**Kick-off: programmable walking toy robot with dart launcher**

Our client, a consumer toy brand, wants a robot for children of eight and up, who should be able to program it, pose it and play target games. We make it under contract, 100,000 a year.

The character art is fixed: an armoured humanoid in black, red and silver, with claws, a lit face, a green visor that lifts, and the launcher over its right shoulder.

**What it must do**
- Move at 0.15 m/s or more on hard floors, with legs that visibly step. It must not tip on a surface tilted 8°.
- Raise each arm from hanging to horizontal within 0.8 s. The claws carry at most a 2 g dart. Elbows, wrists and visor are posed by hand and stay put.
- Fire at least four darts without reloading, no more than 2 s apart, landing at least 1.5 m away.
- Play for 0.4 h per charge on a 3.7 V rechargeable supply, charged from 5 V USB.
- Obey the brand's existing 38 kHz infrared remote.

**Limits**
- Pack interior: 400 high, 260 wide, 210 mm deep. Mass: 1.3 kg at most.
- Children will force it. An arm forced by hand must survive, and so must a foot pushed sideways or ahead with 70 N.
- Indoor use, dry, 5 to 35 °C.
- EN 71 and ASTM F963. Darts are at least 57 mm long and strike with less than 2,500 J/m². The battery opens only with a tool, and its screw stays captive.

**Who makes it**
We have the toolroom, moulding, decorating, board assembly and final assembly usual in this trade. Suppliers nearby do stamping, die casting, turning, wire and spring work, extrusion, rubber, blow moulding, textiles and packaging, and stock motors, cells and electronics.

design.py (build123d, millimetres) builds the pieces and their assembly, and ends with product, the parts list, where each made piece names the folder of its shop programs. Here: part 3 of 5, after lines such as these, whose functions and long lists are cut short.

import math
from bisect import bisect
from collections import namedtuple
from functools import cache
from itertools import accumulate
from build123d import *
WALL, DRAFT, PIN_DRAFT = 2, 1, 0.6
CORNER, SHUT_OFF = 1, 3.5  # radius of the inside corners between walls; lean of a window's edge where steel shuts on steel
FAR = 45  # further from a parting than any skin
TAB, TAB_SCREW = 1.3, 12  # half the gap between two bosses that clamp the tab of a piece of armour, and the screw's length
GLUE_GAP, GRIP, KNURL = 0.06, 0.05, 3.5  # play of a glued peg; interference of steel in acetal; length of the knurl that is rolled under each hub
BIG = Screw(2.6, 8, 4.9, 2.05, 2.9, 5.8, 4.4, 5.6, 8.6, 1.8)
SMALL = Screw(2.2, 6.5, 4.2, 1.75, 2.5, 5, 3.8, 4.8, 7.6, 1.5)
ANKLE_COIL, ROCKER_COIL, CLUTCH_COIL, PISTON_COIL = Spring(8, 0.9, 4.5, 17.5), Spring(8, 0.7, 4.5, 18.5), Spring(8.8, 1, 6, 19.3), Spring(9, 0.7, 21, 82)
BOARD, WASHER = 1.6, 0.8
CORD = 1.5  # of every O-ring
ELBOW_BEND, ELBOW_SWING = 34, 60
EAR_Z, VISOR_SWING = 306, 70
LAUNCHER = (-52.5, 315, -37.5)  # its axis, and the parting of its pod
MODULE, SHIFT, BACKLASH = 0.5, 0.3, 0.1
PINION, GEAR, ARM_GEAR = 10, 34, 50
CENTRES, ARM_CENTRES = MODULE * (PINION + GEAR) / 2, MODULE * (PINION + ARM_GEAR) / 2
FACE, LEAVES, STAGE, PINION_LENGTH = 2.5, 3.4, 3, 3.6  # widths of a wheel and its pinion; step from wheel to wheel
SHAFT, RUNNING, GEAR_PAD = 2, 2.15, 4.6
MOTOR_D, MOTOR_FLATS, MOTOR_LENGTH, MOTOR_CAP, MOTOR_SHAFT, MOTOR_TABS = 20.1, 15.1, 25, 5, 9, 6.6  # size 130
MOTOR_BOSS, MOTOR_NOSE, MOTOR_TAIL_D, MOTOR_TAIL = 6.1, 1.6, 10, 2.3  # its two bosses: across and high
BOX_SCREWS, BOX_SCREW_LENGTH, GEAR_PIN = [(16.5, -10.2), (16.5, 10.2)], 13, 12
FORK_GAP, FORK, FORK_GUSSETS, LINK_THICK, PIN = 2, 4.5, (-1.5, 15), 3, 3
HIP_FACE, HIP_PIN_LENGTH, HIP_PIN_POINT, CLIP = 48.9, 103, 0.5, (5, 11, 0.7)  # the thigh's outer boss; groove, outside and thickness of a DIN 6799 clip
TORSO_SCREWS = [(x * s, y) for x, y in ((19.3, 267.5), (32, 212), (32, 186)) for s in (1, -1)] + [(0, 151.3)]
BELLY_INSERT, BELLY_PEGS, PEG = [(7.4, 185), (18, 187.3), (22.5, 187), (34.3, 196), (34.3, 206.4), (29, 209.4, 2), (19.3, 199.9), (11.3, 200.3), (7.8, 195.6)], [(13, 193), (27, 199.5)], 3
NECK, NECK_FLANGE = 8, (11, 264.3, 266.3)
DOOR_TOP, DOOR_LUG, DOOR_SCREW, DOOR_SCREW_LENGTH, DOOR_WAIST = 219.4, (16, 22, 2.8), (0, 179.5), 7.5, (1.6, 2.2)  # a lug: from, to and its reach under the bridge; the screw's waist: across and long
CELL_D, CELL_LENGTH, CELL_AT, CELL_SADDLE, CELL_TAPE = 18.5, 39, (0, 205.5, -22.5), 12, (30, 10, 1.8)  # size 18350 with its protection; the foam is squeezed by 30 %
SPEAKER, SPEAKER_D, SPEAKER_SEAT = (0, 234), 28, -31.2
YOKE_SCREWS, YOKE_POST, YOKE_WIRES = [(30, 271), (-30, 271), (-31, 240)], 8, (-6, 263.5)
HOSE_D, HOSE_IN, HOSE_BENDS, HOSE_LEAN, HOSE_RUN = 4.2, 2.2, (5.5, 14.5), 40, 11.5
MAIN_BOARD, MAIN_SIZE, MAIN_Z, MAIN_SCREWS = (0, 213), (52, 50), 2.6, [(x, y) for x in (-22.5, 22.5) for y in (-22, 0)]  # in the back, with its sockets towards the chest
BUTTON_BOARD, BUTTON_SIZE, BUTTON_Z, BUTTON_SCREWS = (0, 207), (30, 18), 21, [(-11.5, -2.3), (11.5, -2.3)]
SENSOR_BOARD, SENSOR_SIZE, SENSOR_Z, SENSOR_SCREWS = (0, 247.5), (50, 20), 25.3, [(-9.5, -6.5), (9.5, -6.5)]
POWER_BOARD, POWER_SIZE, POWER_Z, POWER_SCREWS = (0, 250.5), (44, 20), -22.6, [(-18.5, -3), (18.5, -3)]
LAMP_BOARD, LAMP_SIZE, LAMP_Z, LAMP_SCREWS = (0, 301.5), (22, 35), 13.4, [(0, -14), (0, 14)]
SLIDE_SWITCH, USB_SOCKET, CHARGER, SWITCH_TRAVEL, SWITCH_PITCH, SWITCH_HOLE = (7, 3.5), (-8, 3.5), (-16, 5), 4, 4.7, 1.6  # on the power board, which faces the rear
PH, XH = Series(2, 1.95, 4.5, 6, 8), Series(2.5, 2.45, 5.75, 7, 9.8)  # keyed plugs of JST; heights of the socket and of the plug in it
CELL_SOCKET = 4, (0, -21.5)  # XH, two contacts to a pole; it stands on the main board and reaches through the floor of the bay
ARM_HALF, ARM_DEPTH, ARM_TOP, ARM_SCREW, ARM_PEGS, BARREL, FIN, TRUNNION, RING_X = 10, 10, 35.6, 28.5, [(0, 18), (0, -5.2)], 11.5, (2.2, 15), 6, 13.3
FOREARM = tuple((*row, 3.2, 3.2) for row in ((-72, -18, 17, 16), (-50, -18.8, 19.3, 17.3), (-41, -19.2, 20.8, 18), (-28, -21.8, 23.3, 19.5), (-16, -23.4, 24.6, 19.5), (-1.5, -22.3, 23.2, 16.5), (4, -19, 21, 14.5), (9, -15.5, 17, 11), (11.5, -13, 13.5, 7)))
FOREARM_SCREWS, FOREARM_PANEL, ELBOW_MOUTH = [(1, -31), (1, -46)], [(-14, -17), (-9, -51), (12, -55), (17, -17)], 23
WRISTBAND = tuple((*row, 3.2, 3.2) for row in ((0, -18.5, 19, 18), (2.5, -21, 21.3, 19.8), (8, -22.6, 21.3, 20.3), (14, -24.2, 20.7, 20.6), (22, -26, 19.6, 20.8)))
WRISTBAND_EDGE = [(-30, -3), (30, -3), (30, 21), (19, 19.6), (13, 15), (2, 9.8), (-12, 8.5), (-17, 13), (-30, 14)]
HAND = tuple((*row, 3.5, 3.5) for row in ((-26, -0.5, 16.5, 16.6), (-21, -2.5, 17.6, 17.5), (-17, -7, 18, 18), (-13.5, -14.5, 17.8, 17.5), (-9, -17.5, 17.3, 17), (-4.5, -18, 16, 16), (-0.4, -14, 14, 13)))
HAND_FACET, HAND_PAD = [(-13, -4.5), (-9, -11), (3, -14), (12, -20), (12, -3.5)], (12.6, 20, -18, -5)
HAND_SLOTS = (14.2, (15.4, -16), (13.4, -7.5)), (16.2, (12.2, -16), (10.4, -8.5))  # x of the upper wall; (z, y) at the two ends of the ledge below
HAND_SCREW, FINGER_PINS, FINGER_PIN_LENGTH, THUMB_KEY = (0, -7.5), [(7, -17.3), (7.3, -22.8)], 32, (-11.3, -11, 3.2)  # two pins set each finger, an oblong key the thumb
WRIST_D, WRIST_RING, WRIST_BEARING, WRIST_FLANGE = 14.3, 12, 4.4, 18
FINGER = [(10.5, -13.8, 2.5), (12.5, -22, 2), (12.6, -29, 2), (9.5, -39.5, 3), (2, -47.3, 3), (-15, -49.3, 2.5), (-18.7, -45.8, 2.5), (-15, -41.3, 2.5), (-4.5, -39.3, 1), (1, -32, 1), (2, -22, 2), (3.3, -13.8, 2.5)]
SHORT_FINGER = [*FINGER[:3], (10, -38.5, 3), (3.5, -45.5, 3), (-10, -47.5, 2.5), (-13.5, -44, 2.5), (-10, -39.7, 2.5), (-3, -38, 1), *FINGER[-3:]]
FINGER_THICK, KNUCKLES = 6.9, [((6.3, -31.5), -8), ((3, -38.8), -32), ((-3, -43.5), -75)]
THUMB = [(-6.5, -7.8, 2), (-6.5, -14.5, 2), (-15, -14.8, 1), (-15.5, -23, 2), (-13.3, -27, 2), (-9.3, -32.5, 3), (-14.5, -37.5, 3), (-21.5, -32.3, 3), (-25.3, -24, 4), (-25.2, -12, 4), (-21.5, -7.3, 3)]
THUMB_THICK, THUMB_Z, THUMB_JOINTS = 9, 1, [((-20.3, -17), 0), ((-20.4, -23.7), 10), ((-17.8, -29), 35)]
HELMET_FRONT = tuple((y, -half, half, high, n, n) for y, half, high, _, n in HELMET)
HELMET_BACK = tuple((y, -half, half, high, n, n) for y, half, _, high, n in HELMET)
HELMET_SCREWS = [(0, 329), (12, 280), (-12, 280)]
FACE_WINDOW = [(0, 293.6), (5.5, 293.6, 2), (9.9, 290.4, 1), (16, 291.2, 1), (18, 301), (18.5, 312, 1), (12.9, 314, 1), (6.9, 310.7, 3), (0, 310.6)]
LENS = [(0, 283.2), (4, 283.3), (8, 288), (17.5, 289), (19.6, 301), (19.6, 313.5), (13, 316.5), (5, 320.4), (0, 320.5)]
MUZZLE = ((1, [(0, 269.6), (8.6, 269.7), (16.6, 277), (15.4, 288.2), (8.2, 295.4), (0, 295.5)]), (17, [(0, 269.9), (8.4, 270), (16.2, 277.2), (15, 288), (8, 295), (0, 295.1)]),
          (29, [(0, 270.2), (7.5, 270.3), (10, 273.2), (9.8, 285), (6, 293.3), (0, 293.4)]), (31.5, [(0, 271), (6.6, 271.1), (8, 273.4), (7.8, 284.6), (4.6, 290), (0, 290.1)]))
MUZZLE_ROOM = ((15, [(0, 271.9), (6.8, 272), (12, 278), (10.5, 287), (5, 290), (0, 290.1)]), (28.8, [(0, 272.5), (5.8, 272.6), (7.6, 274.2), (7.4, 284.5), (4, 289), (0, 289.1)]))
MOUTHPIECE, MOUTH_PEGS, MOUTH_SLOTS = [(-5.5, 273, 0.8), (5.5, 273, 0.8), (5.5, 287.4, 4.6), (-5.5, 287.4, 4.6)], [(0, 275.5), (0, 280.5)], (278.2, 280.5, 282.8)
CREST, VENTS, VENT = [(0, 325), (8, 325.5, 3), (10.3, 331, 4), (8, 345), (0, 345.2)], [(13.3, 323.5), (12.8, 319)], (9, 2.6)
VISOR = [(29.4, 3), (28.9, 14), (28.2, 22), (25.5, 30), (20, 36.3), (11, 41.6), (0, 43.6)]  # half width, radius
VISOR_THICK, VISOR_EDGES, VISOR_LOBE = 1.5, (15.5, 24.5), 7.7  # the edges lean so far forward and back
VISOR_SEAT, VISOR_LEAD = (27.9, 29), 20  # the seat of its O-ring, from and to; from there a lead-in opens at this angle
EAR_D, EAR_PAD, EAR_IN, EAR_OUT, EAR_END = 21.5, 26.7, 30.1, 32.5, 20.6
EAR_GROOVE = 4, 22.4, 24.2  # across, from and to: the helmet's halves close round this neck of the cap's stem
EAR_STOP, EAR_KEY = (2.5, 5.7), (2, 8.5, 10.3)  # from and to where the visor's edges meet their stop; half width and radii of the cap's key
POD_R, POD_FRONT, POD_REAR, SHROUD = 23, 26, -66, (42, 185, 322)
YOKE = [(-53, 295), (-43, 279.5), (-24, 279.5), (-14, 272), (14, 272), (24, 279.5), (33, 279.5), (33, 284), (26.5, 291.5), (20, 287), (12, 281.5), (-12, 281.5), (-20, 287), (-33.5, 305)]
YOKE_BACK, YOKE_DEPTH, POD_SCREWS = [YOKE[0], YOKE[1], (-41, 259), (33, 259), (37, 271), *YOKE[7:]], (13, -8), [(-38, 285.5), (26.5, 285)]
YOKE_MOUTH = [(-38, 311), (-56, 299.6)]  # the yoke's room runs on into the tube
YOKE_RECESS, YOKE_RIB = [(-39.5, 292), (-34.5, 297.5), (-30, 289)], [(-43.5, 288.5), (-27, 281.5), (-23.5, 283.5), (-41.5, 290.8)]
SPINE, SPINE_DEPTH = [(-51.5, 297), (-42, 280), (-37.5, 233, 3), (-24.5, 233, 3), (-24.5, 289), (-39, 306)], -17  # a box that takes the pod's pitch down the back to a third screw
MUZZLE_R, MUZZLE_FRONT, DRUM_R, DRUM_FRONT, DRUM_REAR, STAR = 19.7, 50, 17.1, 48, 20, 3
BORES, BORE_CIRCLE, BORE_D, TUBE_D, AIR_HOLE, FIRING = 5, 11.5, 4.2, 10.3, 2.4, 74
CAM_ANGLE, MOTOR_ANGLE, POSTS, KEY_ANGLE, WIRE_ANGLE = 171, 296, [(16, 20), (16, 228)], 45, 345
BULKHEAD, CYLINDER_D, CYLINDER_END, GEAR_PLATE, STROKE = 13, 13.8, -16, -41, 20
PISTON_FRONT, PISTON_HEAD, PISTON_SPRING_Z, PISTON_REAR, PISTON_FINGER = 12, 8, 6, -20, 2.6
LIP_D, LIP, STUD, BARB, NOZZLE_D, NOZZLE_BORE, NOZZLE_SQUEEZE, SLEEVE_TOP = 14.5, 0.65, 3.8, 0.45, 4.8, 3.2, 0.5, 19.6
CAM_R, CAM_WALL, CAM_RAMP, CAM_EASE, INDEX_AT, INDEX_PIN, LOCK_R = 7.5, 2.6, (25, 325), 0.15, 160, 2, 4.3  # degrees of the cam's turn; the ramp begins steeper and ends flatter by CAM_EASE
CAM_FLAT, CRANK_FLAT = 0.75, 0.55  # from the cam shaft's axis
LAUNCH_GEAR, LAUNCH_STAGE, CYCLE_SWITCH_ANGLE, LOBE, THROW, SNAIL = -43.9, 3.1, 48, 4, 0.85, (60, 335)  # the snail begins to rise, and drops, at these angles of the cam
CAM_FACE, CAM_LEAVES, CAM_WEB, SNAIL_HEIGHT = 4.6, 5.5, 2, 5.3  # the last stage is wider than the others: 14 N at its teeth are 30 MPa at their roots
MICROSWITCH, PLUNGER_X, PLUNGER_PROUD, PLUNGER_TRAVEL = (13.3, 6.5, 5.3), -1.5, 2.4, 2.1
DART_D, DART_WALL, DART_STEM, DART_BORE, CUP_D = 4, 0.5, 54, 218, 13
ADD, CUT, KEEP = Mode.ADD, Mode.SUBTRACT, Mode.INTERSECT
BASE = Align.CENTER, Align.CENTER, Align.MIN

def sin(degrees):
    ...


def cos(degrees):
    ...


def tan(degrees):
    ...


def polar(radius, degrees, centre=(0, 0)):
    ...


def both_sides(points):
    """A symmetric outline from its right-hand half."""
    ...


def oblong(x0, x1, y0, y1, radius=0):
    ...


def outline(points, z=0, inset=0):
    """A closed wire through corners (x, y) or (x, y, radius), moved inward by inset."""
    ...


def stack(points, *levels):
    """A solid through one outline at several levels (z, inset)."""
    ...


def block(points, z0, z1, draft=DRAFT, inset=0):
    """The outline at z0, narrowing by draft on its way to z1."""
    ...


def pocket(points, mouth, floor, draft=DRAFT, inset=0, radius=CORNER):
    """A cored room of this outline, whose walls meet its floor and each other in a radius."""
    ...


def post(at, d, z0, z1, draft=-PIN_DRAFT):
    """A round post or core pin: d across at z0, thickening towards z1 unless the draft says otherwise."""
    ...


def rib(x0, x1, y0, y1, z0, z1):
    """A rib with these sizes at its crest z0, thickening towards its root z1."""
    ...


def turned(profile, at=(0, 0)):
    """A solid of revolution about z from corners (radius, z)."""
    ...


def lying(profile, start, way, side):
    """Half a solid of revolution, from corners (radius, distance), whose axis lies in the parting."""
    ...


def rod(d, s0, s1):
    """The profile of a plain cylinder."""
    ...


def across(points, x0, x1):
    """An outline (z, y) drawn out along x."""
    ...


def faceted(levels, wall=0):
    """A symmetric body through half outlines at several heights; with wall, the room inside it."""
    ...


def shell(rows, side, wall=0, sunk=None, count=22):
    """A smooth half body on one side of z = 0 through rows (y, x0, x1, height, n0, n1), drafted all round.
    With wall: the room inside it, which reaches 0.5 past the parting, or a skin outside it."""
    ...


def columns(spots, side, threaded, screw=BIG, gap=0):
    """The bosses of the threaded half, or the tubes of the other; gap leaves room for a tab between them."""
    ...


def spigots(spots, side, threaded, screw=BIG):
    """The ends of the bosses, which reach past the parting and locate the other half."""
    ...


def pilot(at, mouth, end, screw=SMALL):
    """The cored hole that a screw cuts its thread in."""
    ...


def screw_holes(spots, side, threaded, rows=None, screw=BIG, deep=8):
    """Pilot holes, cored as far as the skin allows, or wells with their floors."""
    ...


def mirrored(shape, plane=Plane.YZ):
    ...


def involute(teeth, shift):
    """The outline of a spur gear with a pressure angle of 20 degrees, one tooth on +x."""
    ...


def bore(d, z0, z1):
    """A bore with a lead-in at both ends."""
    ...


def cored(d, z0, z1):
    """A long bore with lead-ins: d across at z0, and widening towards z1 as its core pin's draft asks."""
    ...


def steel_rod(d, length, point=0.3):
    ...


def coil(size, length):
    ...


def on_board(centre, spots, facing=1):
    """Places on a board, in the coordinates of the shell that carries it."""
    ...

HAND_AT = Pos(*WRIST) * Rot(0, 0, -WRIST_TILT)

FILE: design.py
@cache
def forearm_half(side):
    """The front half of the left forearm (1), which takes the threads, or its back half (-1)."""
    front, notch, floor, (fin, reach) = side > 0, ARM_HALF + 0.3, BARREL + 0.5, FIN
    above = lambda y: HAND_AT * block(oblong(-70, 70, y, 100), -side * 2, side * FAR, DRAFT + 0.2)
    band = lambda wall=0: HAND_AT * (shell(WRISTBAND, side, wall, count=10) & block(WRISTBAND_EDGE, -side, side * FAR, inset=wall))
    mouth = lambda z, grow: Solid.make_loft([outline(oblong(-notch - more - grow, notch + more + grow, -low - 1.2 * grow, 20, 3 + grow), level) for level, more, low in ((z, 0, floor - 0.3), (22, 0.3, ELBOW_MOUTH + 1.5))], ruled=True)
    stop_z, stop_y = polar(reach - 1.4, 270 - ELBOW_SWING - math.degrees(math.asin(fin / (reach - 1.4))))
    with BuildPart() as forearm:
        add([shell(FOREARM, side) & above(1), band()])
        add(shell(FOREARM, side, -0.6) & block(FOREARM_PANEL, side * 8, side * FAR))
        with BuildPart(mode=CUT):
            add(shell(FOREARM, side, WALL) & above(WALL + 0.3))
            add(columns(FOREARM_SCREWS, side, front) + [rib(s * (notch - 1), s * (RING_X + 2.1), -6, 14, -side, side * FAR) for s in (1, -1)], mode=CUT)
            add(HAND_AT * rib(-11, 11, 0, WRIST_BEARING - 0.15, -side, side * FAR), mode=CUT)
            if front:  # the walls of the elbow's mouth; the edge of its floor is one stop, a rib in the back half the other
                add(mouth(fin, 1.7), mode=CUT)
            else:
                add(rib(-5, 5, stop_y, stop_y + 3.5, stop_z, -FAR), mode=CUT)
        add(spigots(FOREARM_SCREWS, side, front))
        add(screw_holes(FOREARM_SCREWS, side, front, FOREARM), mode=CUT)
        add([mouth(fin - 0.5, 0), block(oblong(-notch + 0.02, notch - 0.02, -floor + 0.5, 19), -1, fin, 0)] if front else block(oblong(-notch - 0.15, notch + 0.15, -8, 20), 1, -floor, PIN_DRAFT), mode=CUT)
        seats = [(0, 5), (TRUNNION / 2 + 0.12, 5), (TRUNNION / 2 + 0.12, RING_X - 0.9), (TRUNNION / 2 + CORD - 0.25, RING_X - 0.9), (TRUNNION / 2 + CORD - 0.25, RING_X + 0.9), (TRUNNION / 2 + 0.12, RING_X + 0.9), (TRUNNION / 2 + 0.12, RING_X + 2.6), (0, RING_X + 2.6)]
        add([lying(seats, (0, 0), (s, 0), side) for s in (1, -1)] + [HAND_AT * lying(rod(WRIST_D + 0.25, -2, WRIST_BEARING + 1), (0, 0), (0, 1), side)], mode=CUT)
    return forearm.part


def make_left_forearm_front():
    return forearm_half(1)


def make_left_forearm_back():
    return forearm_half(-1)


def make_right_forearm_front():
    return mirrored(forearm_half(1))


def make_right_forearm_back():
    return mirrored(forearm_half(-1))


# ---------------------------------------------------------------- hand: the wrist's axis is y
FINGERS_HALF = 2 * FINGER_THICK + 0.1
WRIST_RING_Y = WRIST_BEARING / 2


def thumb_key(d, z0, z1):
    """An oblong post or core, d wide at z0 and thickening towards z1."""
    x, y, long = THUMB_KEY
    return block(oblong(x - (long + d) / 2, x + (long + d) / 2, y - d / 2, y + d / 2, d / 2 - 0.3), z0, z1, -PIN_DRAFT)


@cache
def hand_half(side):
    """The front half of the left hand (1), which takes the thread, or its back half (-1)."""
    front, r, top = side > 0, WRIST_D / 2, WRIST_BEARING + 0.2
    groove = [(r, WRIST_RING_Y - 0.95), (WRIST_RING / 2, WRIST_RING_Y - 0.95), (WRIST_RING / 2, WRIST_RING_Y + 0.95), (r, WRIST_RING_Y + 0.95)]
    thumb_top, pad = THUMB_Z + THUMB_THICK + 0.05, block(oblong(*HAND_PAD), -side, side * FAR)
    ledge = lambda a, b: across([(side * z, y) for z, y in ((a[0], a[1] - 1), (b[0], b[1] + 1), (FAR + 2, b[1] + 1), (FAR + 2, a[1] - 1))], 10, 25)
    slotted = pad - [block(oblong(x, 22, a[1], b[1], 0.3), side * 4, side * (FAR + 1), -PIN_DRAFT) & ledge(a, b) for x, a, b in HAND_SLOTS]
    with BuildPart() as hand:
        add([shell(HAND, side), shell(HAND, side, -0.7) & block(HAND_FACET, side * 8, side * FAR), shell(HAND, side, -0.7) & pad, shell(HAND, side, -1.1) & slotted])
        add(lying([(0, -1.5), (r, -1.5), *groove, (r, top), (WRIST_FLANGE / 2, top), (WRIST_FLANGE / 2, top + 1.7), (0, top + 1.9)], (0, 0), (0, 1), side))
        with BuildPart(mode=CUT):
            add([shell(HAND, side, WALL - 0.2), block([(-5, -30), (13.75, -30), (13.75, -12.55, 2.6), (0.15, -12.55, 2.6), (0.15, -20.5), (-5, -20.5)], -side, side * FINGERS_HALF, SHUT_OFF)])
            if front:  # for the thumb
                add(block(oblong(-25, -5.9, -22, -6.9), -1, thumb_top, PIN_DRAFT))
            add(columns([HAND_SCREW], side, front, SMALL) + [post(at, PIN + 3.2, side * FINGERS_HALF, side * FAR) for at in FINGER_PINS], mode=CUT)
            add(thumb_key(PEG + 2.6, thumb_top if front else 0, side * FAR), mode=CUT)
        add([*spigots([HAND_SCREW], side, front, SMALL), thumb_key(PEG - 0.2, THUMB_Z + 0.5, thumb_top + 1) if front else thumb_key(PEG + 2.4, THUMB_Z - 0.05, -1)])
        if not front:  # cores the thumb's seat
            add(thumb_key(PEG - 0.4, -11, THUMB_Z + 1), mode=CUT)
        add([*screw_holes([HAND_SCREW], side, front, HAND, SMALL), lying(rod(WRIST_RING - 3.4, -3, 9), (0, 0), (0, 1), side), *(post(at, PIN + 0.02, 0, side * (FINGERS_HALF + 2.2), 0) for at in FINGER_PINS)], mode=CUT)
    return hand.part


def make_left_hand_front():
    return hand_half(1)


def make_left_hand_back():
    return hand_half(-1)


def make_right_hand_front():
    return mirrored(hand_half(1))


def make_right_hand_back():
    return mirrored(hand_half(-1))


def digit(points, thick, joints, bosses, holes):
    """A finger or thumb, hollow from behind, with a groove at each joint."""
    with BuildPart() as part:
        add(stack(points, (0, 0), (thick - 1.3, 0.1), (thick, 1.3)))
        add([Pos(*at) * Rot(0, 0, turn) * block(oblong(-6.5, 6.5, -0.3, 0.3), -1, thick + 1, -DRAFT) for at, turn in joints], mode=CUT)
        add(stack(points, (0, 0.5), (thick - 1.55, 0.6), (thick - 0.5, 1.6)))
        with BuildPart(mode=CUT):
            add(pocket(points, -1, thick - 2, inset=1.8))
            add(bosses, mode=CUT)
        add(holes, mode=CUT)
    return part.part


def finger(points):
    root = block(oblong(0, 15, FINGER_PINS[-1][1] - 3, -10), -1, FINGER_THICK, -PIN_DRAFT)
    return digit(points, FINGER_THICK, KNUCKLES, root, [Pos(*at) * cored(PIN + 0.02, FINGER_THICK, 0) for at in FINGER_PINS])


def make_left_finger():
    return finger(FINGER)


def make_left_short_finger():
    return finger(SHORT_FINGER)


def make_left_thumb():
    return digit(THUMB, THUMB_THICK, THUMB_JOINTS, thumb_key(PEG + 2.8, -1, THUMB_THICK), thumb_key(PEG - 0.19, -0.5, THUMB_THICK + 1))


def make_right_finger():
    return mirrored(make_left_finger())


def make_right_short_finger():
    return mirrored(make_left_short_finger())


def make_right_thumb():
    return mirrored(make_left_thumb())


def make_finger_pin():
    return steel_rod(PIN, FINGER_PIN_LENGTH)


# ---------------------------------------------------------------- head
def helmet_skin(side, wall=0):
    return shell(HELMET_FRONT if side > 0 else HELMET_BACK, side, wall)

@cache
def helmet_half(side):
    """The front half (1), which takes the threads, or the back half (-1)."""
    front, (flange, low, high), (neck, neck_in, neck_out), lamp_screws = side > 0, NECK_FLANGE, EAR_GROOVE, on_board(LAMP_BOARD, LAMP_SCREWS)
    vents = lambda grow: [Pos(s * x, y) * Rot(0, 0, -s * 10) * block(oblong(-VENT[0] / 2, VENT[0] / 2, -VENT[1] / 2, VENT[1] / 2, 1.2), 10, FAR, math.copysign(DRAFT, grow), -grow) for x, y in VENTS for s in (1, -1)]
    ears = lambda d, x0, x1: [lying(rod(d, x0 - 1, x1 + 1), (0, EAR_Z), (s, 0), side) & block(oblong(s * x0, s * x1, 290, 320), 0, side * 13, PIN_DRAFT) for s in (1, -1)]
    with BuildPart() as helmet:
        add([helmet_skin(side), helmet_skin(side, -1.3) & block(both_sides(CREST), -side, side * FAR), *ears(EAR_D, 23, EAR_PAD)])
        add([block(oblong(-NECK, NECK, high - 1, 273), 0, side * (NECK - 0.1)), block(oblong(-flange, flange, low, high), 0, side * flange, 0.5)])
        if front:
            add([faceted(MUZZLE), helmet_skin(1, -0.6) & block(both_sides(FACE_WINDOW), 10, FAR, inset=-2), *(helmet_skin(1, -0.6) & rim for rim in vents(0.9))])
            add([vent - helmet_skin(1, 0.7) for vent in vents(-0.4)], mode=CUT)
        with BuildPart(mode=CUT):
            add([helmet_skin(side, WALL), block(oblong(2 - NECK, NECK - 2, low - 1, 275), -side, side * (NECK - 2))])
            if front:
                add(faceted(MUZZLE_ROOM))
            add(columns(HELMET_SCREWS, side, front), mode=CUT)
            add([rib(s * (neck_in + 0.1), s * 28, EAR_Z - 5, EAR_Z + 5, -side, side * FAR) for s in (1, -1)], mode=CUT)
            if front:
                add([post(at, SMALL.boss, LAMP_Z + BOARD, FAR) for at in lamp_screws], mode=CUT)
        add(spigots(HELMET_SCREWS, side, front))
        add(screw_holes(HELMET_SCREWS, side, front, HELMET_FRONT), mode=CUT)
        ear_seat = [(0, 18), (neck / 2 + 0.1, 18), (neck / 2 + 0.1, neck_out - 0.1), (TRUNNION / 2 + 0.05, neck_out - 0.1), (TRUNNION / 2 + 0.05, 30), (0, 30)]
        add([lying(ear_seat, (0, EAR_Z), (s, 0), side) for s in (1, -1)], mode=CUT)
        add([block(oblong(s * 23, s * 28, EAR_Z - EAR_D / 2 - 0.2, EAR_Z - EAR_KEY[1] + 0.2), -side, side * (EAR_KEY[0] + 0.1), 0) for s in (1, -1)], mode=CUT)
        if front:
            add([block(both_sides(FACE_WINDOW), 10, FAR, -DRAFT), block(MOUTHPIECE, MUZZLE[-1][0] - 0.5, FAR, -DRAFT, -0.15)], mode=CUT)
            add([post(at, PEG + GLUE_GAP, 28, FAR, 0) for at in MOUTH_PEGS] + [pilot(at, LAMP_Z + BOARD, LAMP_Z + BOARD + 6) for at in lamp_screws], mode=CUT)
    return helmet.part


def make_helmet_front():
    return helmet_half(1)


def make_helmet_back():
    return helmet_half(-1)


def make_face_lens():
    """Lies inside the helmet; the lamp board holds it by its two sleeves."""
    screws = on_board(LAMP_BOARD, LAMP_SCREWS)
    with BuildPart() as lens:
        add(helmet_skin(1, WALL + 0.1) & block(both_sides(LENS), LAMP_Z + BOARD + 0.05, FAR))
        with BuildPart(mode=CUT):
            add(helmet_skin(1, WALL + 1.6))
            add([post(at, SMALL.boss + 2.5, LAMP_Z, FAR) for at in screws], mode=CUT)
        add([post(at, SMALL.boss + 0.3, LAMP_Z, FAR) for at in screws], mode=CUT)
    return lens.part


def make_mouthpiece():
    with BuildPart() as mouth:
        add(stack(MOUTHPIECE, (0, 0), (1.6, 0.05), (2.2, 0.7)))
        add([block(oblong(-3.2, 3.2, y - 0.4, y + 0.4), 1.7, 3, -5) for y in MOUTH_SLOTS], mode=CUT)
        add([post(at, PEG, 0.5, -2.6, 0) for at in MOUTH_PEGS])
    return mouth.part


def visor_holes(s):
    """Its pivot and the seat of the O-ring that holds it, from the side s."""
    pivot, ring, (floor, lead) = TRUNNION / 2 + 0.1, TRUNNION / 2 + CORD - 0.28, VISOR_SEAT
    mouth = ring + (EAR_IN - lead) * tan(VISOR_LEAD)
    return Rot(0, s * 90, 0) * turned([(0, EAR_PAD), (pivot, EAR_PAD), (pivot, floor), (ring, floor), (ring, lead, 0.5), (mouth, EAR_IN), (mouth, EAR_IN + 20), (0, EAR_IN + 20)])


@cache
def visor_blank():
    """The pivots' axis is x; z up, y to the rear."""
    def dome(wall):
        points = [(x * (1 - wall / VISOR[0][0]), r * (1 - wall / VISOR[-1][1])) for x, r in both_sides(VISOR)]
        with BuildSketch(Plane.XY) as section:
            with BuildLine():
                Spline(points)
                Polyline(points[-1], (points[-1][0], 0), (points[0][0], 0), points[0])
            make_face()
        return Rot(1, 0, 0) * Solid.revolve(section.sketch.face(), 178, Axis.X)

    lobe, (forward, back), slab = VISOR_LOBE, VISOR_EDGES, lambda half: block(oblong(-half, half, -50, 50), -11, 50, 0.8)
    apex = polar(lobe / sin((forward + back) / 2), 180 + (back - forward) / 2)
    with BuildPart() as visor:
        add(dome(0))
        add(dome(VISOR_THICK) & slab(EAR_PAD + 0.5), mode=CUT)
        add((Rot(0, 90, 0) * post((0, 0), EAR_D - 0.5, -31, 31, 0) & slab(EAR_IN - 0.05)) - slab(EAR_PAD + 0.5))
        add(across([(*apex, lobe), polar(80, -forward, apex), polar(80, back, apex)], -31, 31), mode=KEEP)
    return visor.part


def make_visor():
    with BuildPart() as visor:
        add(visor_blank())
        add([visor_holes(s) for s in (1, -1)], mode=CUT)
    return visor.part


@cache
def ear_cap():
    """The left one; z inward from its outer face, y up, x to the front."""
    r, thick, lobe, (forward, back) = EAR_D / 2, EAR_OUT - EAR_IN, VISOR_LOBE, VISOR_EDGES
    edge = lambda lean, s, run: (s * ((lobe + 0.03) * cos(lean) + run * sin(lean)), run * cos(lean) - (lobe + 0.03) * sin(lean))
    raised, lowered = ([edge(lean, s, run) for run in EAR_STOP] for lean, s in ((back, -1), (forward + VISOR_SWING, 1)))
    rim, middle, (key, key_in, key_out) = r - 0.15, 225 + (back + forward + VISOR_SWING - 90) / 2, EAR_KEY
    tips = [Vector(p).normalized() * rim for p in (raised[1], lowered[1])]
    with BuildPart() as cap:
        add([turned([(0, 0), (r - 3.4, 0), (r - 3, 0.5), (r - 2.4, 0.5), (r - 2, 0), (r - 0.8, 0), (r - 0.05, 0.8), (r, thick), (0, thick)]), post((0, 0), TRUNNION - 0.1, EAR_OUT - EAR_END, 1)])
        add(post((0, 0), TRUNNION + 2, EAR_OUT - VISOR_SEAT[0] - CORD - 0.3, 1))  # a collar that keeps the visor's O-ring on its seat
        with BuildSketch(Plane.XY.offset(thick)):  # the crescent that stops the visor both ways
            with BuildLine():
                Polyline(*raised, tips[0])
                ThreePointArc(tips[0], polar(rim, middle), tips[1])
                Polyline(tips[1], *lowered[::-1])
                ThreePointArc(lowered[0], polar(math.hypot(*raised[0]), middle), raised[0])
            make_face()
        extrude(amount=2.8)
        add([block(oblong(-key, key, -key_out, -key_in), thick + 1, EAR_OUT - EAR_PAD + 2.4, 0.5)])
        chamfer(cap.edges().group_by(Axis.Z)[-1], 0.5)
        add(post((0, 0), 1.8, EAR_OUT - EAR_END + 1, EAR_OUT - EAR_END - 5.4, PIN_DRAFT), mode=CUT)
    return cap.part


def ear_groove(x0=-TRUNNION, x1=TRUNNION):
    """What lies round the stem's neck."""
    neck, inner, outer = EAR_GROOVE
    return block(oblong(x0, x1, -TRUNNION + 2, TRUNNION - 2), EAR_OUT - outer, EAR_OUT - inner, 0) - post((0, 0), neck, 0, FAR, 0)


def hose_socket():
    return post((0, 0), HOSE_D + 0.02, -1, HOSE_IN, 0)


def make_left_ear_cap():
    with BuildPart() as cap:
        add(ear_cap())
        add([ear_groove(), hose_socket()], mode=CUT)
    return cap.part


def make_right_ear_cap():
    with BuildPart() as cap:
        add(mirrored(ear_cap()))
        add(ear_groove(), mode=CUT)
    return cap.part


HOSE_KNEE = polar(HOSE_BENDS[0], 45, (EAR_OUT + 0.5, EAR_Z - HOSE_BENDS[0]))
HOSE_TURN = polar(HOSE_BENDS[1], -HOSE_LEAN, polar(HOSE_BENDS[1], 225, HOSE_KNEE))
HOSE_FOOT = polar(HOSE_RUN, 270 - HOSE_LEAN, HOSE_TURN)


def make_hose():
    with BuildPart() as hose:
        with BuildLine() as path:
            lead = Line((EAR_OUT - HOSE_IN + 0.1, EAR_Z), (EAR_OUT + 0.5, EAR_Z))
            knee = TangentArc(lead @ 1, HOSE_KNEE, tangent=lead % 1)
            TangentArc(HOSE_KNEE, HOSE_TURN, tangent=knee % 1)
            Line(HOSE_TURN, HOSE_FOOT)
        with BuildSketch(Plane(lead @ 0, x_dir=(0, 1, 0), z_dir=(1, 0, 0))):
            Circle(HOSE_D / 2)
        sweep(path=path.line)
        with Locations(Plane(lead @ 0.3, z_dir=(1, 0, 0))):
            Cylinder(HOSE_D / 2 + 0.2, 0.8)  # a ring that grips in the ear cap
        with Locations(Plane(HOSE_FOOT, z_dir=(sin(HOSE_LEAN), cos(HOSE_LEAN), 0))):
            Cylinder(HOSE_D / 2 + 0.45, 1.2)  # a collar that the torso traps
    return hose.part


# ---------------------------------------------------------------- launcher: the pod, with x and y as in the torso and z from its parting
POD_AT, POD_IN = LAUNCHER[:2], POD_R - WALL
CAM_AT, MOTOR_AT, CYLINDER_AT = polar(CENTRES, CAM_ANGLE), polar(CENTRES, MOTOR_ANGLE), polar(BORE_CIRCLE, FIRING)
POD_FLOOR, PLATE = POD_REAR + WALL, 2
CYCLE_SWITCH = Pos(*CAM_AT, POD_FLOOR) * Rot(0, 0, CYCLE_SWITCH_ANGLE + 90) * Pos(-PLUNGER_X, THROW - LOBE - PLUNGER_PROUD - MICROSWITCH[1] - 0.02)


def sector(first, last, radius, at=(0, 0)):
    return [at, *(polar(radius, first + (last - first) * k / 4, at) for k in range(5))]


def blended(tube, arm):
    """The pod's tube and an arm that carries it, with a radius where they meet."""
    with BuildPart() as pod:
        add([tube, arm])
        fillet(new_edges(tube, arm, combined=pod.part).filter_by(lambda edge: abs(edge.center().Z) > 0.1), CORNER)
    return pod.part


def make_pod_front():
    end, first, last = SHROUD
    with BuildPart() as pod:
        add(blended(turned([(0, 0), (POD_R, 0), (POD_R - 0.45, POD_FRONT - 0.8), (POD_R - 1.1, POD_FRONT), (0, POD_FRONT)], POD_AT), stack(YOKE, (0, 0), (YOKE_DEPTH[0] - 1.2, 0.2), (YOKE_DEPTH[0], 1.4))))
        add(block(YOKE_RIB, YOKE_DEPTH[0], YOKE_DEPTH[0] + 0.8, 20))
        add(block(YOKE_RECESS, YOKE_DEPTH[0], YOKE_DEPTH[0] - 0.6, 20), mode=CUT)
        add(post(POD_AT, 2 * POD_R - 1, POD_FRONT - 2, end, DRAFT) & block(sector(first, last, 40, POD_AT), POD_FRONT - 2.5, end + 1))
        with BuildPart(mode=CUT):
            add([post(POD_AT, 2 * POD_IN, -1, POD_FRONT - WALL, PIN_DRAFT), pocket(YOKE[1:-1] + YOKE_MOUTH, -1, YOKE_DEPTH[0] - WALL, inset=1.8)])
            add(columns(POD_SCREWS, 1, True), mode=CUT)
            add(Pos(*POD_SCREWS[1]) * rib(-2.4, 2, 0, 8, 0, FAR), mode=CUT)  # a web from the boss to the wall above it
        add(spigots(POD_SCREWS, 1, True))
        add([post(POD_AT, 2 * MUZZLE_R + 0.4, POD_FRONT - 3, POD_FRONT + 0.5) + post(POD_AT, 2 * MUZZLE_R + 1.6, POD_FRONT, 50, -DRAFT), *screw_holes(POD_SCREWS, 1, True)], mode=CUT)
    return pod.part


def make_pod_rear():
    rest, gears_end = GEAR_PLATE - PLATE, LAUNCH_GEAR - 2 * LAUNCH_STAGE - FACE - CAM_LEAVES - 0.2
    inside = lambda shape: Pos(*POD_AT) * shape
    end, wide = MICROSWITCH[0] / 2 + GLUE_GAP, MICROSWITCH[1]
    nest = [rib(s * end, s * (end + 1.2), 1, wide - 1, 3, -0.5) for s in (1, -1)] + [rib(s * 1.3, s * 3.7, -1.2 - GLUE_GAP, -GLUE_GAP, 2, -0.5) for s in (1, -1)]
    tube = turned([(0, 0), (POD_R, 0), (POD_R - 0.95, POD_REAR + 1.6), (POD_R - 2.3, POD_REAR), (0, POD_REAR)], POD_AT)
    with BuildPart() as pod:
        add(blended(tube, stack(YOKE_BACK, (0, 0), (YOKE_DEPTH[1] + 1.2, 0.15), (YOKE_DEPTH[1], 1.3))))
        add(blended(tube, stack(SPINE, (0, 0), (SPINE_DEPTH + 1.2, 0.3), (SPINE_DEPTH, 1.5))))
        with BuildPart(mode=CUT):
            add(turned([(0, 1), (POD_IN, 1), (POD_IN - (1 - POD_FLOOR) * tan(PIN_DRAFT), POD_FLOOR, CORNER), (0, POD_FLOOR)], POD_AT))
            add([pocket(YOKE_BACK[1:-1] + YOKE_MOUTH, 1, YOKE_DEPTH[1] + WALL, inset=1.8), pocket(SPINE, 1, SPINE_DEPTH + WALL, inset=WALL)])
            add(columns(POD_SCREWS + YOKE_SCREWS, -1, False) + [post(POD_AT, 4.6, gears_end, -70), rib(-45, -20, 230, YOKE_SCREWS[-1][1] + 1.5, 1, -FAR)], mode=CUT)
            add(Pos(*YOKE_SCREWS[0]) * rib(2, 10, -3, 3, 0, -FAR), mode=CUT)  # a web from the screw's tube to the wall beside it
            add([inside(Rot(0, 0, a) * rib(17.8, 24, -0.7, 0.7, rest, -70)) for a in (0, 90, 212, 270)] + [inside(Rot(0, 0, KEY_ANGLE) * rib(18.4, 24, -0.9, 0.9, GEAR_PLATE + 3, -70))], mode=CUT)  # seat and key the gear plate
        add([inside(CYCLE_SWITCH * wall) for wall in nest])
        add([post(at, BIG.well + 0.4, -1, -FAR) for at in TORSO_SCREWS[:2]], mode=CUT)  # a driver reaches the torso's top screws here
        add(screw_holes(POD_SCREWS + YOKE_SCREWS, -1, False) + [Pos(*POD_AT) * turned([(0, gears_end + 0.1), (1.4, gears_end + 0.1), (SHAFT / 2 + 0.03, gears_end - 0.4), (SHAFT / 2 + 0.03, POD_FLOOR + 0.5), (0, POD_FLOOR + 0.5)])], mode=CUT)
    return pod.part


# ---------------------------------------------------------------- launcher: what the pod holds, about its axis
def make_muzzle_ring():
    rear, shoulder, step, r = BULKHEAD + PLATE, POD_FRONT - WALL - 0.05, DRUM_REAR + 2.1, DRUM_R + 0.35
    with BuildPart() as ring:
        with BuildSketch(Plane.XZ):
            Polygon((19.25, rear), (POD_IN - 0.35, rear), (POD_IN - 0.45, shoulder), (MUZZLE_R, shoulder), (MUZZLE_R - 0.25, MUZZLE_FRONT - 0.7), (MUZZLE_R - 0.9, MUZZLE_FRONT), (r + 0.8, MUZZLE_FRONT), (r + 0.3, MUZZLE_FRONT - 0.5), (r, step), (19.15, step), align=None)
        revolve(axis=Axis.Z)
        add(rib(-8, 8, -POD_R, 0.75 - POD_IN, rear, shoulder), mode=CUT)  # a flat that sinks the gate
    return ring.part


INDEX_ARM, STAR_R = CENTRES * sin(180 / BORES), CENTRES * cos(180 / BORES) - 0.1
CAM_BASE = CYLINDER_END + 1.5  # the cam's own z runs from here to the rear
CAM_TOWARDS = math.degrees(math.atan2(CYLINDER_AT[1] - CAM_AT[1], CYLINDER_AT[0] - CAM_AT[0]))  # at rest the shaft's flats face this way
CAM_HUB, CRANK_Z, CRANK_ANGLE, CAM_GEAR_ANGLE = 7, BULKHEAD + PLATE + 0.2, CAM_ANGLE + 180 + INDEX_AT, CYCLE_SWITCH_ANGLE + 180


def flatted_bore(flat, towards, length):
    """A tight D bore with a lead-in at both ends: it clocks a hub on the cam shaft, and the end of the shaft's flat stops it."""
    def section(grow, z):
        r, x = (SHAFT - GRIP) / 2 + grow, flat - GRIP / 2 + grow
        y = math.sqrt(r * r - x * x)
        return Wire([Edge.make_three_point_arc((x, y, z), (-r, 0, z), (x, -y, z)), Edge.make_line((x, -y, z), (x, y, z))])

    return Rot(0, 0, towards) * Solid.make_loft([section(0.16, -0.1), section(0, 0.3), section(0, length - 0.3), section(0.16, length + 0.1)], ruled=True)


def make_drum():
    """Five barrels, and behind them the star of a Geneva drive."""
    step, face, star = 360 / BORES, DRUM_REAR + 2, DRUM_REAR - STAR
    barrels = [polar(BORE_CIRCLE, FIRING + k * step) for k in range(BORES)]
    with BuildPart() as drum:
        with BuildSketch(Plane.XY.offset(star)):
            Circle(STAR_R)
            with PolarLocations(CENTRES, BORES, CAM_ANGLE):
                Circle(LOCK_R + 0.12, mode=CUT)
            with PolarLocations(CENTRES - INDEX_ARM - INDEX_PIN / 2 + 4.8, BORES, CAM_ANGLE + step / 2):
                SlotOverall(10, INDEX_PIN + 0.2, mode=CUT)
        extrude(amount=STAR)
        add(turned([(0, star - 1.8), (2.3, star - 1.8), (2.4, DRUM_REAR), (18.5, DRUM_REAR), (18.5, face), (DRUM_R, face), (DRUM_R - 0.25, DRUM_FRONT - 5), (DRUM_R - 1.3, DRUM_FRONT - 5), (DRUM_R - 1.55, face), (3.2, face), (3, face + 5), (2.4, face + 5.6), (0, face + 5.6)]))
        add([turned([(0, face - 1), (TUBE_D / 2 + 0.15, face - 1), (TUBE_D / 2 - 0.12, DRUM_FRONT - 0.6), (TUBE_D / 2 - 0.7, DRUM_FRONT), (0, DRUM_FRONT)], at) for at in barrels])
        add([turned([(0, 19), (AIR_HOLE / 2, 19), (AIR_HOLE / 2, face), (BORE_D / 2 - 0.05, face), (BORE_D / 2 + 0.19, DRUM_FRONT - 0.5), (BORE_D / 2 + 0.7, DRUM_FRONT + 0.1), (0, DRUM_FRONT + 0.1)], at) for at in barrels], mode=CUT)
        add(post((0, 0), SHAFT + 0.08, face + 3.5, 10), mode=CUT)
    return drum.part


def make_index_crank():
    """Its pin lies on +x."""
    with BuildPart() as crank:
        with BuildSketch():
            Circle(LOCK_R)
            with Locations((INDEX_ARM / 2, 0)):
                SlotCenterToCenter(INDEX_ARM, INDEX_PIN + 0.6)
        extrude(amount=1.5)
        with BuildSketch(Plane.XY.offset(1.5)):
            Circle(LOCK_R)
            with Locations((CENTRES, 0)):
                Circle(CENTRES * cos(180 / BORES) + 0.2, mode=CUT)
            with Locations((INDEX_ARM, 0)):
                Circle(INDEX_PIN / 2)
        extrude(amount=STAR)
        add(flatted_bore(CRANK_FLAT, CAM_TOWARDS - CRANK_ANGLE, STAR + 1.5), mode=CUT)
    return crank.part


def make_air_cylinder():
    """The bulkhead, with the cylinder, the nozzle's sleeve, two posts for the gear plate and a cup for the motor's tail."""
    front, tail, star = BULKHEAD + PLATE, GEAR_PLATE + MOTOR_LENGTH + 0.1, DRUM_REAR - STAR
    bearing = [(0, CYLINDER_END), (1.6, CYLINDER_END), (1.35, front - 4), (RUNNING / 2 + 0.04, front - 3.4), (RUNNING / 2, front - 0.3), (1.4, front + 0.1), (0, front + 0.1)]
    barrel = [(0, CYLINDER_END - 1), (CYLINDER_D / 2 + 0.65, CYLINDER_END - 0.1), (CYLINDER_D / 2 + (BULKHEAD - CYLINDER_END) * tan(PIN_DRAFT), CYLINDER_END + 0.6), (CYLINDER_D / 2, BULKHEAD),
              (3.2, BULKHEAD), (3, PISTON_FRONT), (AIR_HOLE / 2, PISTON_FRONT), (AIR_HOLE / 2, front), (NOZZLE_D / 2 - 0.02, front), (NOZZLE_D / 2 + 0.03, SLEEVE_TOP + 0.1), (0, SLEEVE_TOP + 0.1)]
    with BuildPart() as cylinder:
        add([post((0, 0), 2 * POD_IN - 0.7, BULKHEAD, front, 0), post(CYLINDER_AT, CYLINDER_D + 2.9, CYLINDER_END, front - 1), post(MOTOR_AT, MOTOR_TAIL_D + 2.4, tail, front - 1)])
        add([post((0, 0), 4.6, BULKHEAD - 4, front - 1), post(CAM_AT, 5.2, CYLINDER_END + 1.7, front - 1)] + [post(polar(*at), SMALL.boss - 0.4, GEAR_PLATE, front - 1) for at in POSTS])
        add(post(CYLINDER_AT, NOZZLE_D + 2.8, SLEEVE_TOP, front - 1) - post((0, 0), 2 * STAR_R + 0.9, star - 0.4, FAR))  # open towards the star
        add([turned(barrel, CYLINDER_AT), post(MOTOR_AT, MOTOR_TAIL_D + 0.15, tail - 1, BULKHEAD, PIN_DRAFT), bore(SHAFT - GRIP, BULKHEAD - 4, front), turned(bearing, CAM_AT)], mode=CUT)
        add(Pos(*MOTOR_AT) * Rot(0, 0, MOTOR_ANGLE) * block(oblong(-2, 2, -8, 8), tail - 1, tail + 5), mode=CUT)  # for the terminals
        add([pilot(polar(*at), GEAR_PLATE, GEAR_PLATE + 6) for at in POSTS], mode=CUT)
        add(block(oblong(-8, 8, -POD_IN, 1 - POD_IN), BULKHEAD - 1, front + 1, 0), mode=CUT)  # a flat keeps the gate's scar off the pod's wall
    return cylinder.part


def make_nozzle():
    """A greased tube of Shore 30 A that presses on the back of the drum with 1 N. The sleeve holds it to 0.4 from the drum, so it stays over the air hole."""
    front, tip = BULKHEAD + PLATE, DRUM_REAR + NOZZLE_SQUEEZE
    with BuildPart() as nozzle:
        add(turned([(NOZZLE_BORE / 2 - 0.2, front), (NOZZLE_D / 2, front), (NOZZLE_D / 2, tip - 0.3), (NOZZLE_D / 2 - 0.2, tip), (NOZZLE_BORE / 2, tip)]))
    return nozzle.part


def make_gear_plate():
    back, at_motor = GEAR_PLATE - PLATE, Pos(*MOTOR_AT) * Rot(0, 0, MOTOR_ANGLE)
    with BuildPart() as plate:
        with BuildSketch(Plane.XY.offset(back)):
            Circle(POD_IN - 0.6)
            for angle, deep, wide in ((KEY_ANGLE, 2.2, 2.1), (WIRE_ANGLE, 3.6, 5)):
                with PolarLocations(POD_IN - 0.6, 1, angle):
                    Rectangle(2 * deep, wide, mode=CUT)
            with Locations((0, -POD_IN)):  # a flat keeps the gate's scar off the pod's wall
                Rectangle(16, 2.4, mode=CUT)
        extrude(amount=PLATE)
        add([post(CYLINDER_AT, 6.8, GEAR_PLATE + 16, back + 1), post((0, 0), 4.6, LAUNCH_GEAR + 0.2, back + 1), post(CAM_AT, 4, LAUNCH_GEAR - LAUNCH_STAGE + 0.2, back + 1)])
        add([at_motor * rib(s * (MOTOR_FLATS / 2 + 0.1), s * (MOTOR_FLATS / 2 + 1.2), y0, y1, GEAR_PLATE + 3, back + 1) for s, y0, y1 in ((1, -3, 3), (-1, -6.5, -4))])  # key the motor
        add([post(CYLINDER_AT, 3.8, GEAR_PLATE + 14.5, back - 1), post(MOTOR_AT, MOTOR_BOSS + 0.1, back - 1, 0, 0), *(post(polar(*at), SMALL.clear, back - 1, 0, 0) for at in POSTS)], mode=CUT)
        add([bore(SHAFT + 0.05, LAUNCH_GEAR + 0.2, GEAR_PLATE), Pos(*CAM_AT) * bore(RUNNING, LAUNCH_GEAR - LAUNCH_STAGE + 0.2, GEAR_PLATE)], mode=CUT)
    return plate.part


def make_piston():
    """An eye on the drum's axle keeps it from turning, and a finger rides on the cam."""
    r, reach, half = CYLINDER_D / 2 + 0.1, math.dist(CAM_AT, CYLINDER_AT) - CAM_R + CAM_WALL + 0.2, PISTON_FINGER / 2
    with BuildPart() as piston:
        add(turned([(0, PISTON_REAR), (r, PISTON_REAR), (r - 0.3, PISTON_HEAD), (0, PISTON_HEAD)]))
        with BuildSketch(Plane.XY.offset(PISTON_REAR)):
            with PolarLocations(BORE_CIRCLE / 2, 1, FIRING + 180):
                SlotCenterToCenter(BORE_CIRCLE, 4.6)
        extrude(amount=2.8)
        add(Rot(0, 0, CAM_TOWARDS + 180) * across([(PISTON_REAR, -half), (PISTON_REAR + PISTON_FINGER, -half, half - 0.05), (PISTON_REAR + PISTON_FINGER, half, half - 0.05), (PISTON_REAR, half)], 5, reach))
        add([post((0, 0), 9.6, PISTON_SPRING_Z, PISTON_REAR - 1), post((0, 0), STUD, 0, 20, 0), post(polar(BORE_CIRCLE, FIRING + 180), RUNNING + 0.1, -20, 0, 0)], mode=CUT)
    return piston.part


def make_piston_cup():
    """A soft lip that the air presses on the greased bore; its barbed stud is pulled through the piston's head."""
    r, stud, floor, edge = LIP_D / 2, STUD / 2, PISTON_HEAD + 1.4, PISTON_FRONT - 0.3
    with BuildPart() as cup:
        add(turned([(0, PISTON_SPRING_Z - 2.5), (stud - 0.6, PISTON_SPRING_Z - 2.5), (stud + BARB, PISTON_SPRING_Z), (stud, PISTON_SPRING_Z), (stud, PISTON_HEAD), (r - 1.1, PISTON_HEAD), (r, edge), (r - LIP, edge), (r - 1.5, floor),
                    (3.3, floor), (3, PISTON_FRONT), (0, PISTON_FRONT)]))
    return cup.part


def make_piston_spring():
    return coil(PISTON_COIL, PISTON_SPRING_Z - GEAR_PLATE)


def make_cam():
    """A ramp that draws the piston back, and a cliff that lets it fly. The finger rests on +x."""
    (first, last), base, rest = CAM_RAMP, 1.8, CAM_BASE - PISTON_REAR - PISTON_FINGER - 0.25
    sections = []
    for k in range(21):
        angle, top = first + (last - first) * k / 20, rest + STROKE * k / 20 * (1 + CAM_EASE * (1 - k / 20))
        lean = (top - 1) * tan(0.8 * DRAFT)
        corners = ((CAM_R - CAM_WALL, 0, 1), (CAM_R, 0, 1), (CAM_R - lean, lean, top), (CAM_R - CAM_WALL + lean, lean, top))
        sections.append(Wire.make_polygon([(*polar(back, 90 - angle, polar(r, -angle)), z) for r, back, z in corners]))
    with BuildPart() as cam:
        add(Solid.make_loft(sections))
        add(turned([(0, 0), (CAM_R + 0.2, 0), (CAM_R + 0.2, base), (2.5, base), (2.4, CAM_HUB), (0, CAM_HUB)]))
        add(flatted_bore(CAM_FLAT, 0, CAM_HUB), mode=CUT)
    return cam.part


def make_cam_gear():
    """At rest the switch lies on -x. Its plunger drops off the snail 10 degrees after the piston has flown; the motor is then braked, and stops within 15 more."""
    (rise, drop), top, web = (180 - angle for angle in SNAIL), CAM_FACE + SNAIL_HEIGHT, CAM_FACE - CAM_WEB

    def snail(z, inset):
        low, high, at = LOBE - THROW - inset, LOBE + THROW - inset, lambda r, angle, centre=(0, 0): (*polar(r, angle, centre), z)
        foot, crest = at(low, drop + 2 * inset), at(high, drop + 2 * inset)
        return Wire([Edge.make_three_point_arc(foot, at(low, rise + 20), at(low, rise)), Edge.make_three_point_arc(at(low, rise), at(LOBE - inset, rise - 90, polar(THROW, rise - 180)), at(high, rise - 180)),
                     Edge.make_three_point_arc(at(high, rise - 180), at(high, drop + 20), crest), Edge.make_line(crest, foot)])

    with BuildPart() as gear:
        extrude(involute(GEAR, -SHIFT), CAM_FACE)
        add(Solid.make_loft([snail(CAM_FACE, 0), snail(top - 0.8, 0.03), snail(top, 0.6)], ruled=True))
        add(turned([(2.6, -0.1), (2.7, web, CORNER), (6.1, web, CORNER), (6.2, -0.1)]), mode=CUT)  # cored between hub and rim
        add(flatted_bore(CAM_FLAT, CAM_GEAR_ANGLE - CAM_TOWARDS, top), mode=CUT)
    return gear.part


DRUM_AXLE, DRUM_AXLE_Z, CAM_SHAFT, CAM_SHAFT_Z = 88, POD_FLOOR + 0.6, 82, POD_FLOOR + 1.6
DRUM_AXLE_KNURLS, CAM_SHAFT_KNURLS = [BULKHEAD - 1 - DRUM_AXLE_Z], [KNURL, CAM_BASE - CAM_HUB / 2 - CAM_SHAFT_Z]
CAM_SHAFT_FLATS = [(CAM_FLAT, 0, LAUNCH_GEAR - 3 * LAUNCH_STAGE - CAM_SHAFT_Z), (CAM_FLAT, CAM_BASE - CAM_HUB - CAM_SHAFT_Z, CAM_SHAFT), (CRANK_FLAT, CRANK_Z - CAM_SHAFT_Z, CAM_SHAFT)]  # for gear, cam and crank: off the axis, from, to


def make_drum_axle():
    return steel_rod(SHAFT, DRUM_AXLE)


def make_cam_shaft():
    with BuildPart() as shaft:
        add(steel_rod(SHAFT, CAM_SHAFT))
        add([block(oblong(flat, SHAFT, -SHAFT, SHAFT), start, end, 0) for flat, start, end in CAM_SHAFT_FLATS], mode=CUT)
    return shaft.part


def make_dart_stem():
    with BuildPart() as stem:
        Cylinder(DART_D / 2, DART_STEM, align=BASE)
        Cylinder(DART_D / 2 - DART_WALL, DART_STEM, align=BASE, mode=CUT)
    return stem.part


def make_dart_cup():
    r = CUP_D / 2
    with BuildPart() as cup:
        with BuildSketch(Plane.XZ):
            with BuildLine():
                ThreePointArc((0, 6), (3.4, 6.7), (r - 0.5, 8.6))
                Polyline((r - 0.5, 8.6), (r, 8.6), (r, 7.8), (3.3, 4.4), (3.1, 0), (DART_D / 2 + 0.03, 0), (DART_D / 2 + 0.03, 4), (0, 4), (0, 6))
            make_face()
        revolve(axis=Axis.Z)
    return cup.part


# ---------------------------------------------------------------- boards, bare
def bare_board(size, screws):
    with BuildPart() as board:
        with BuildSketch():
            RectangleRounded(*size, 2)
            with Locations(*screws):
                Circle(SMALL.clear / 2, mode=CUT)
        extrude(amount=BOARD)
    return board.part


def make_main_board():
    return bare_board(MAIN_SIZE, MAIN_SCREWS)


def make_button_board():
    return bare_board(BUTTON_SIZE, BUTTON_SCREWS)


def make_sensor_board():
    return bare_board(SENSOR_SIZE, SENSOR_SCREWS)


def make_power_board():
    with BuildPart() as board:
        add(bare_board(POWER_SIZE, POWER_SCREWS))
        with Locations(SLIDE_SWITCH), GridLocations(SWITCH_PITCH, 0, 3, 1):
            Cylinder(SWITCH_HOLE / 2, BOARD, align=BASE, mode=CUT)
    return board.part


def make_lamp_board():
    return bare_board(LAMP_SIZE, LAMP_SCREWS)


# ---------------------------------------------------------------- bought parts
def tapping_screw(size, length):
    r, head = size.d / 2, size.head / 2
    with BuildPart() as screw:
        with BuildSketch(Plane.XZ):
            Polygon((0, -length), (0.19 * r, -length), (r, 0.8 * size.d - length), (r, 0), (head, 0), (head, 0.5 * head), (0.67 * head, 0.87 * head), (0, 0.87 * head), align=None)
        revolve(axis=Axis.Z)
        with BuildSketch(Plane.XY.offset(0.87 * head)):
            Rectangle(size.d, 0.55)
            Rectangle(0.55, size.d)
        extrude(amount=-0.45 * head, mode=CUT)
    return screw.part


def make_big_screw():
    return tapping_screw(BIG, BIG.length)


def make_small_screw():
    return tapping_screw(SMALL, SMALL.length)


def make_tab_screw():
    return tapping_screw(BIG, TAB_SCREW)


def make_box_screw():
    return tapping_screw(SMALL, BOX_SCREW_LENGTH)


def make_door_screw():
    waist, long = DOOR_WAIST
    with BuildPart() as screw:
        add(tapping_screw(SMALL, DOOR_SCREW_LENGTH))
        add(turned([(waist / 2, 0), (SMALL.d, 0), (SMALL.d, -long), (waist / 2, -long)]), mode=CUT)
    return screw.part


def washer(outer, inner, thick):
    with BuildPart() as ring:
        Cylinder(outer / 2, thick, align=BASE)
        Cylinder(inner / 2, thick, align=BASE, mode=CUT)
    return ring.part


def make_clutch_washer():
    return washer(9, 3.2, WASHER)


def make_hip_clip():
    """Open towards +x."""
    groove, outside, thick = CLIP
    with BuildPart() as clip:
        add(washer(outside, groove, thick))
        add(block([(0, -0.41 * groove), (groove / 2, -0.41 * groove), (outside, -0.8 * groove), (outside, 0.8 * groove), (groove / 2, 0.41 * groove), (0, 0.41 * groove)], -1, 2, 0), mode=CUT)
    return clip.part


def o_ring(d):
    with BuildPart() as ring:
        Torus((d + CORD) / 2, CORD / 2)
    return ring.part


def make_pivot_ring():
    return o_ring(TRUNNION)


def make_wrist_ring():
    return o_ring(WRIST_RING)


def make_cell():
    with BuildPart() as cell:
        Cylinder(CELL_D / 2, CELL_LENGTH)
        fillet(cell.edges().filter_by(GeomType.CIRCLE), 0.8)
    return cell.part


def make_cell_tape():
    with BuildPart() as tape:
        Box(*CELL_TAPE, align=BASE)
    return tape.part


def make_speaker():
    """The rim's front lies on z = 0, the solder pads at -y."""
    r = SPEAKER_D / 2
    with BuildPart() as speaker:
        add(turned([(0, -0.6), (5, -1.4), (r - 2, -0.5), (r - 2, 0), (r, 0), (r, -1.2), (11, -3.2), (6.75, -3.2), (6.75, -5), (0, -5)]))
        with Locations((0, -9, -3.4)):
            Box(8, 3, 0.8)
    return speaker.part


def socket_outline(ways, series):
    half = series.pitch * (ways - 1) / 2 + series.end
    return oblong(-half, half, -series.wide / 2, series.wide / 2)


def plug_socket(ways, series=PH):
    """A shroud with a slot for the plug's key."""
    rim, top = socket_outline(ways, series), series.socket
    with BuildPart() as socket:
        add(block(rim, 0, top, 0))
        add([block(rim, 1.5, top + 1, 0, 0.5), block(oblong(-0.7, 0.7, 1, 4), 2.5, top + 1, 0)], mode=CUT)
    return socket.part

def plug(ways, series=PH):
    rim, top = socket_outline(ways, series), series.socket
    with BuildPart() as housing:
        add([block(rim, 1.5, top, 0, 0.48), block(rim, top, series.plug, 0, 0.05), block(oblong(-0.6, 0.6, 1, series.wide / 2 - 0.05), 3, top + 1, 0)])
    return housing.part


def make_socket_2():
    return plug_socket(2)


def make_socket_3():
    return plug_socket(3)


def make_socket_4():
    return plug_socket(4)


def make_socket_5():
    return plug_socket(5)


def make_socket_6():
    return plug_socket(6)


def make_socket_7():
    return plug_socket(7)


def make_cell_socket():
    return plug_socket(CELL_SOCKET[0], XH)


def make_plug_2():
    return plug(2)


def make_plug_3():
    return plug(3)


def make_plug_4():
    return plug(4)


def make_plug_5():
    return plug(5)


def make_plug_6():
    return plug(6)


def make_plug_7():
    return plug(7)


def make_cell_plug():
    return plug(CELL_SOCKET[0], XH)


def make_slide_switch():
    with BuildPart() as switch:
        Box(12.7, 6.9, 8, align=BASE)
        add([block(oblong(-4 - 0.05, 4 + 0.05, -1.6, 1.6), 6.9, 9, 0), block(oblong(-5.6, 5.6, -2.4, 2.4), 5, 7.5, 0)], mode=CUT)
    return switch.part


def make_slide_switch_lever():
    with BuildPart() as lever:
        add([block(oblong(-4, 0, -1.5, 1.5), 7, 12, 0), block(oblong(-5.58, 1.58, -2.3, 2.3), 5.05, 7.4, 0)])
    return lever.part


def make_charging_socket():
    """Micro-USB, upright on its board."""
    with BuildPart() as socket:
        Box(7.6, 2.9, 6.5, align=BASE)
        add(block(oblong(-3.5, 3.5, -1.15, 1.15), 1, 7, 0), mode=CUT)
        add(block(oblong(-1.9, 1.9, 0, 0.6), 0.5, 5.5, 0))  # the tongue with the contacts
    return socket.part


def make_charger():
    with BuildPart() as charger:
        Box(4.9, 3.9, 1.5, align=BASE)
        Box(4.2, 6, 0.3, align=BASE)  # terminals
    return charger.part


def make_infrared_receiver():
    with BuildPart() as receiver:
        Box(4, 4, 0.8, align=BASE)
    return receiver.part


def make_tact_switch():
    with BuildPart() as switch:
        Box(6, 6, 3.5, align=BASE)
        with Locations((0, 2.25), (0, -2.25)):
            Box(9, 0.7, 0.3, align=BASE)  # terminals
        add([post((0, 0), 3.6, 2, 4, 0), post((0, 0), 4.8, 2.23, 3, 0)], mode=CUT)
    return switch.part


def make_tact_switch_button():
    with BuildPart() as button:
        add([post((0, 0), 3.5, 2.5, 5, 0), post((0, 0), 4.6, 2.5, 3, 0)])
    return button.part


def make_microswitch():
    long, high, wide = MICROSWITCH
    with BuildPart() as switch:
        add(block(oblong(-long / 2, long / 2, 0, high), 0, wide, 0))
        with Locations(*[(x, -1.75, wide / 2) for x in (-5.08, 0, 5.08)]):
            Box(1.2, 3.5, 0.5)  # terminals
        add(block(oblong(PLUNGER_X - 1.4, PLUNGER_X + 1.4, high - 2 - PLUNGER_TRAVEL, high - 1), wide / 2 - 1.4, wide / 2 + 1.4, 0), mode=CUT)
        with Locations(Plane((PLUNGER_X, high - 0.5, wide / 2), z_dir=(0, 1, 0))):
            Cylinder(0.9, 2, mode=CUT)
    return switch.part


def make_microswitch_plunger():
    _, high, wide = MICROSWITCH
    with BuildPart() as plunger:
        add(block(oblong(PLUNGER_X - 1.3, PLUNGER_X + 1.3, high - 1.98, high - 1), wide / 2 - 1.3, wide / 2 + 1.3, 0))
        with Locations(Plane((PLUNGER_X, high - 1.5, wide / 2), z_dir=(0, 1, 0))):
            Cylinder(0.85, 1.5 + PLUNGER_PROUD, align=BASE)
        chamfer(plunger.edges().filter_by(GeomType.CIRCLE).sort_by(Axis.Y)[-1], 0.3)
    return plunger.part
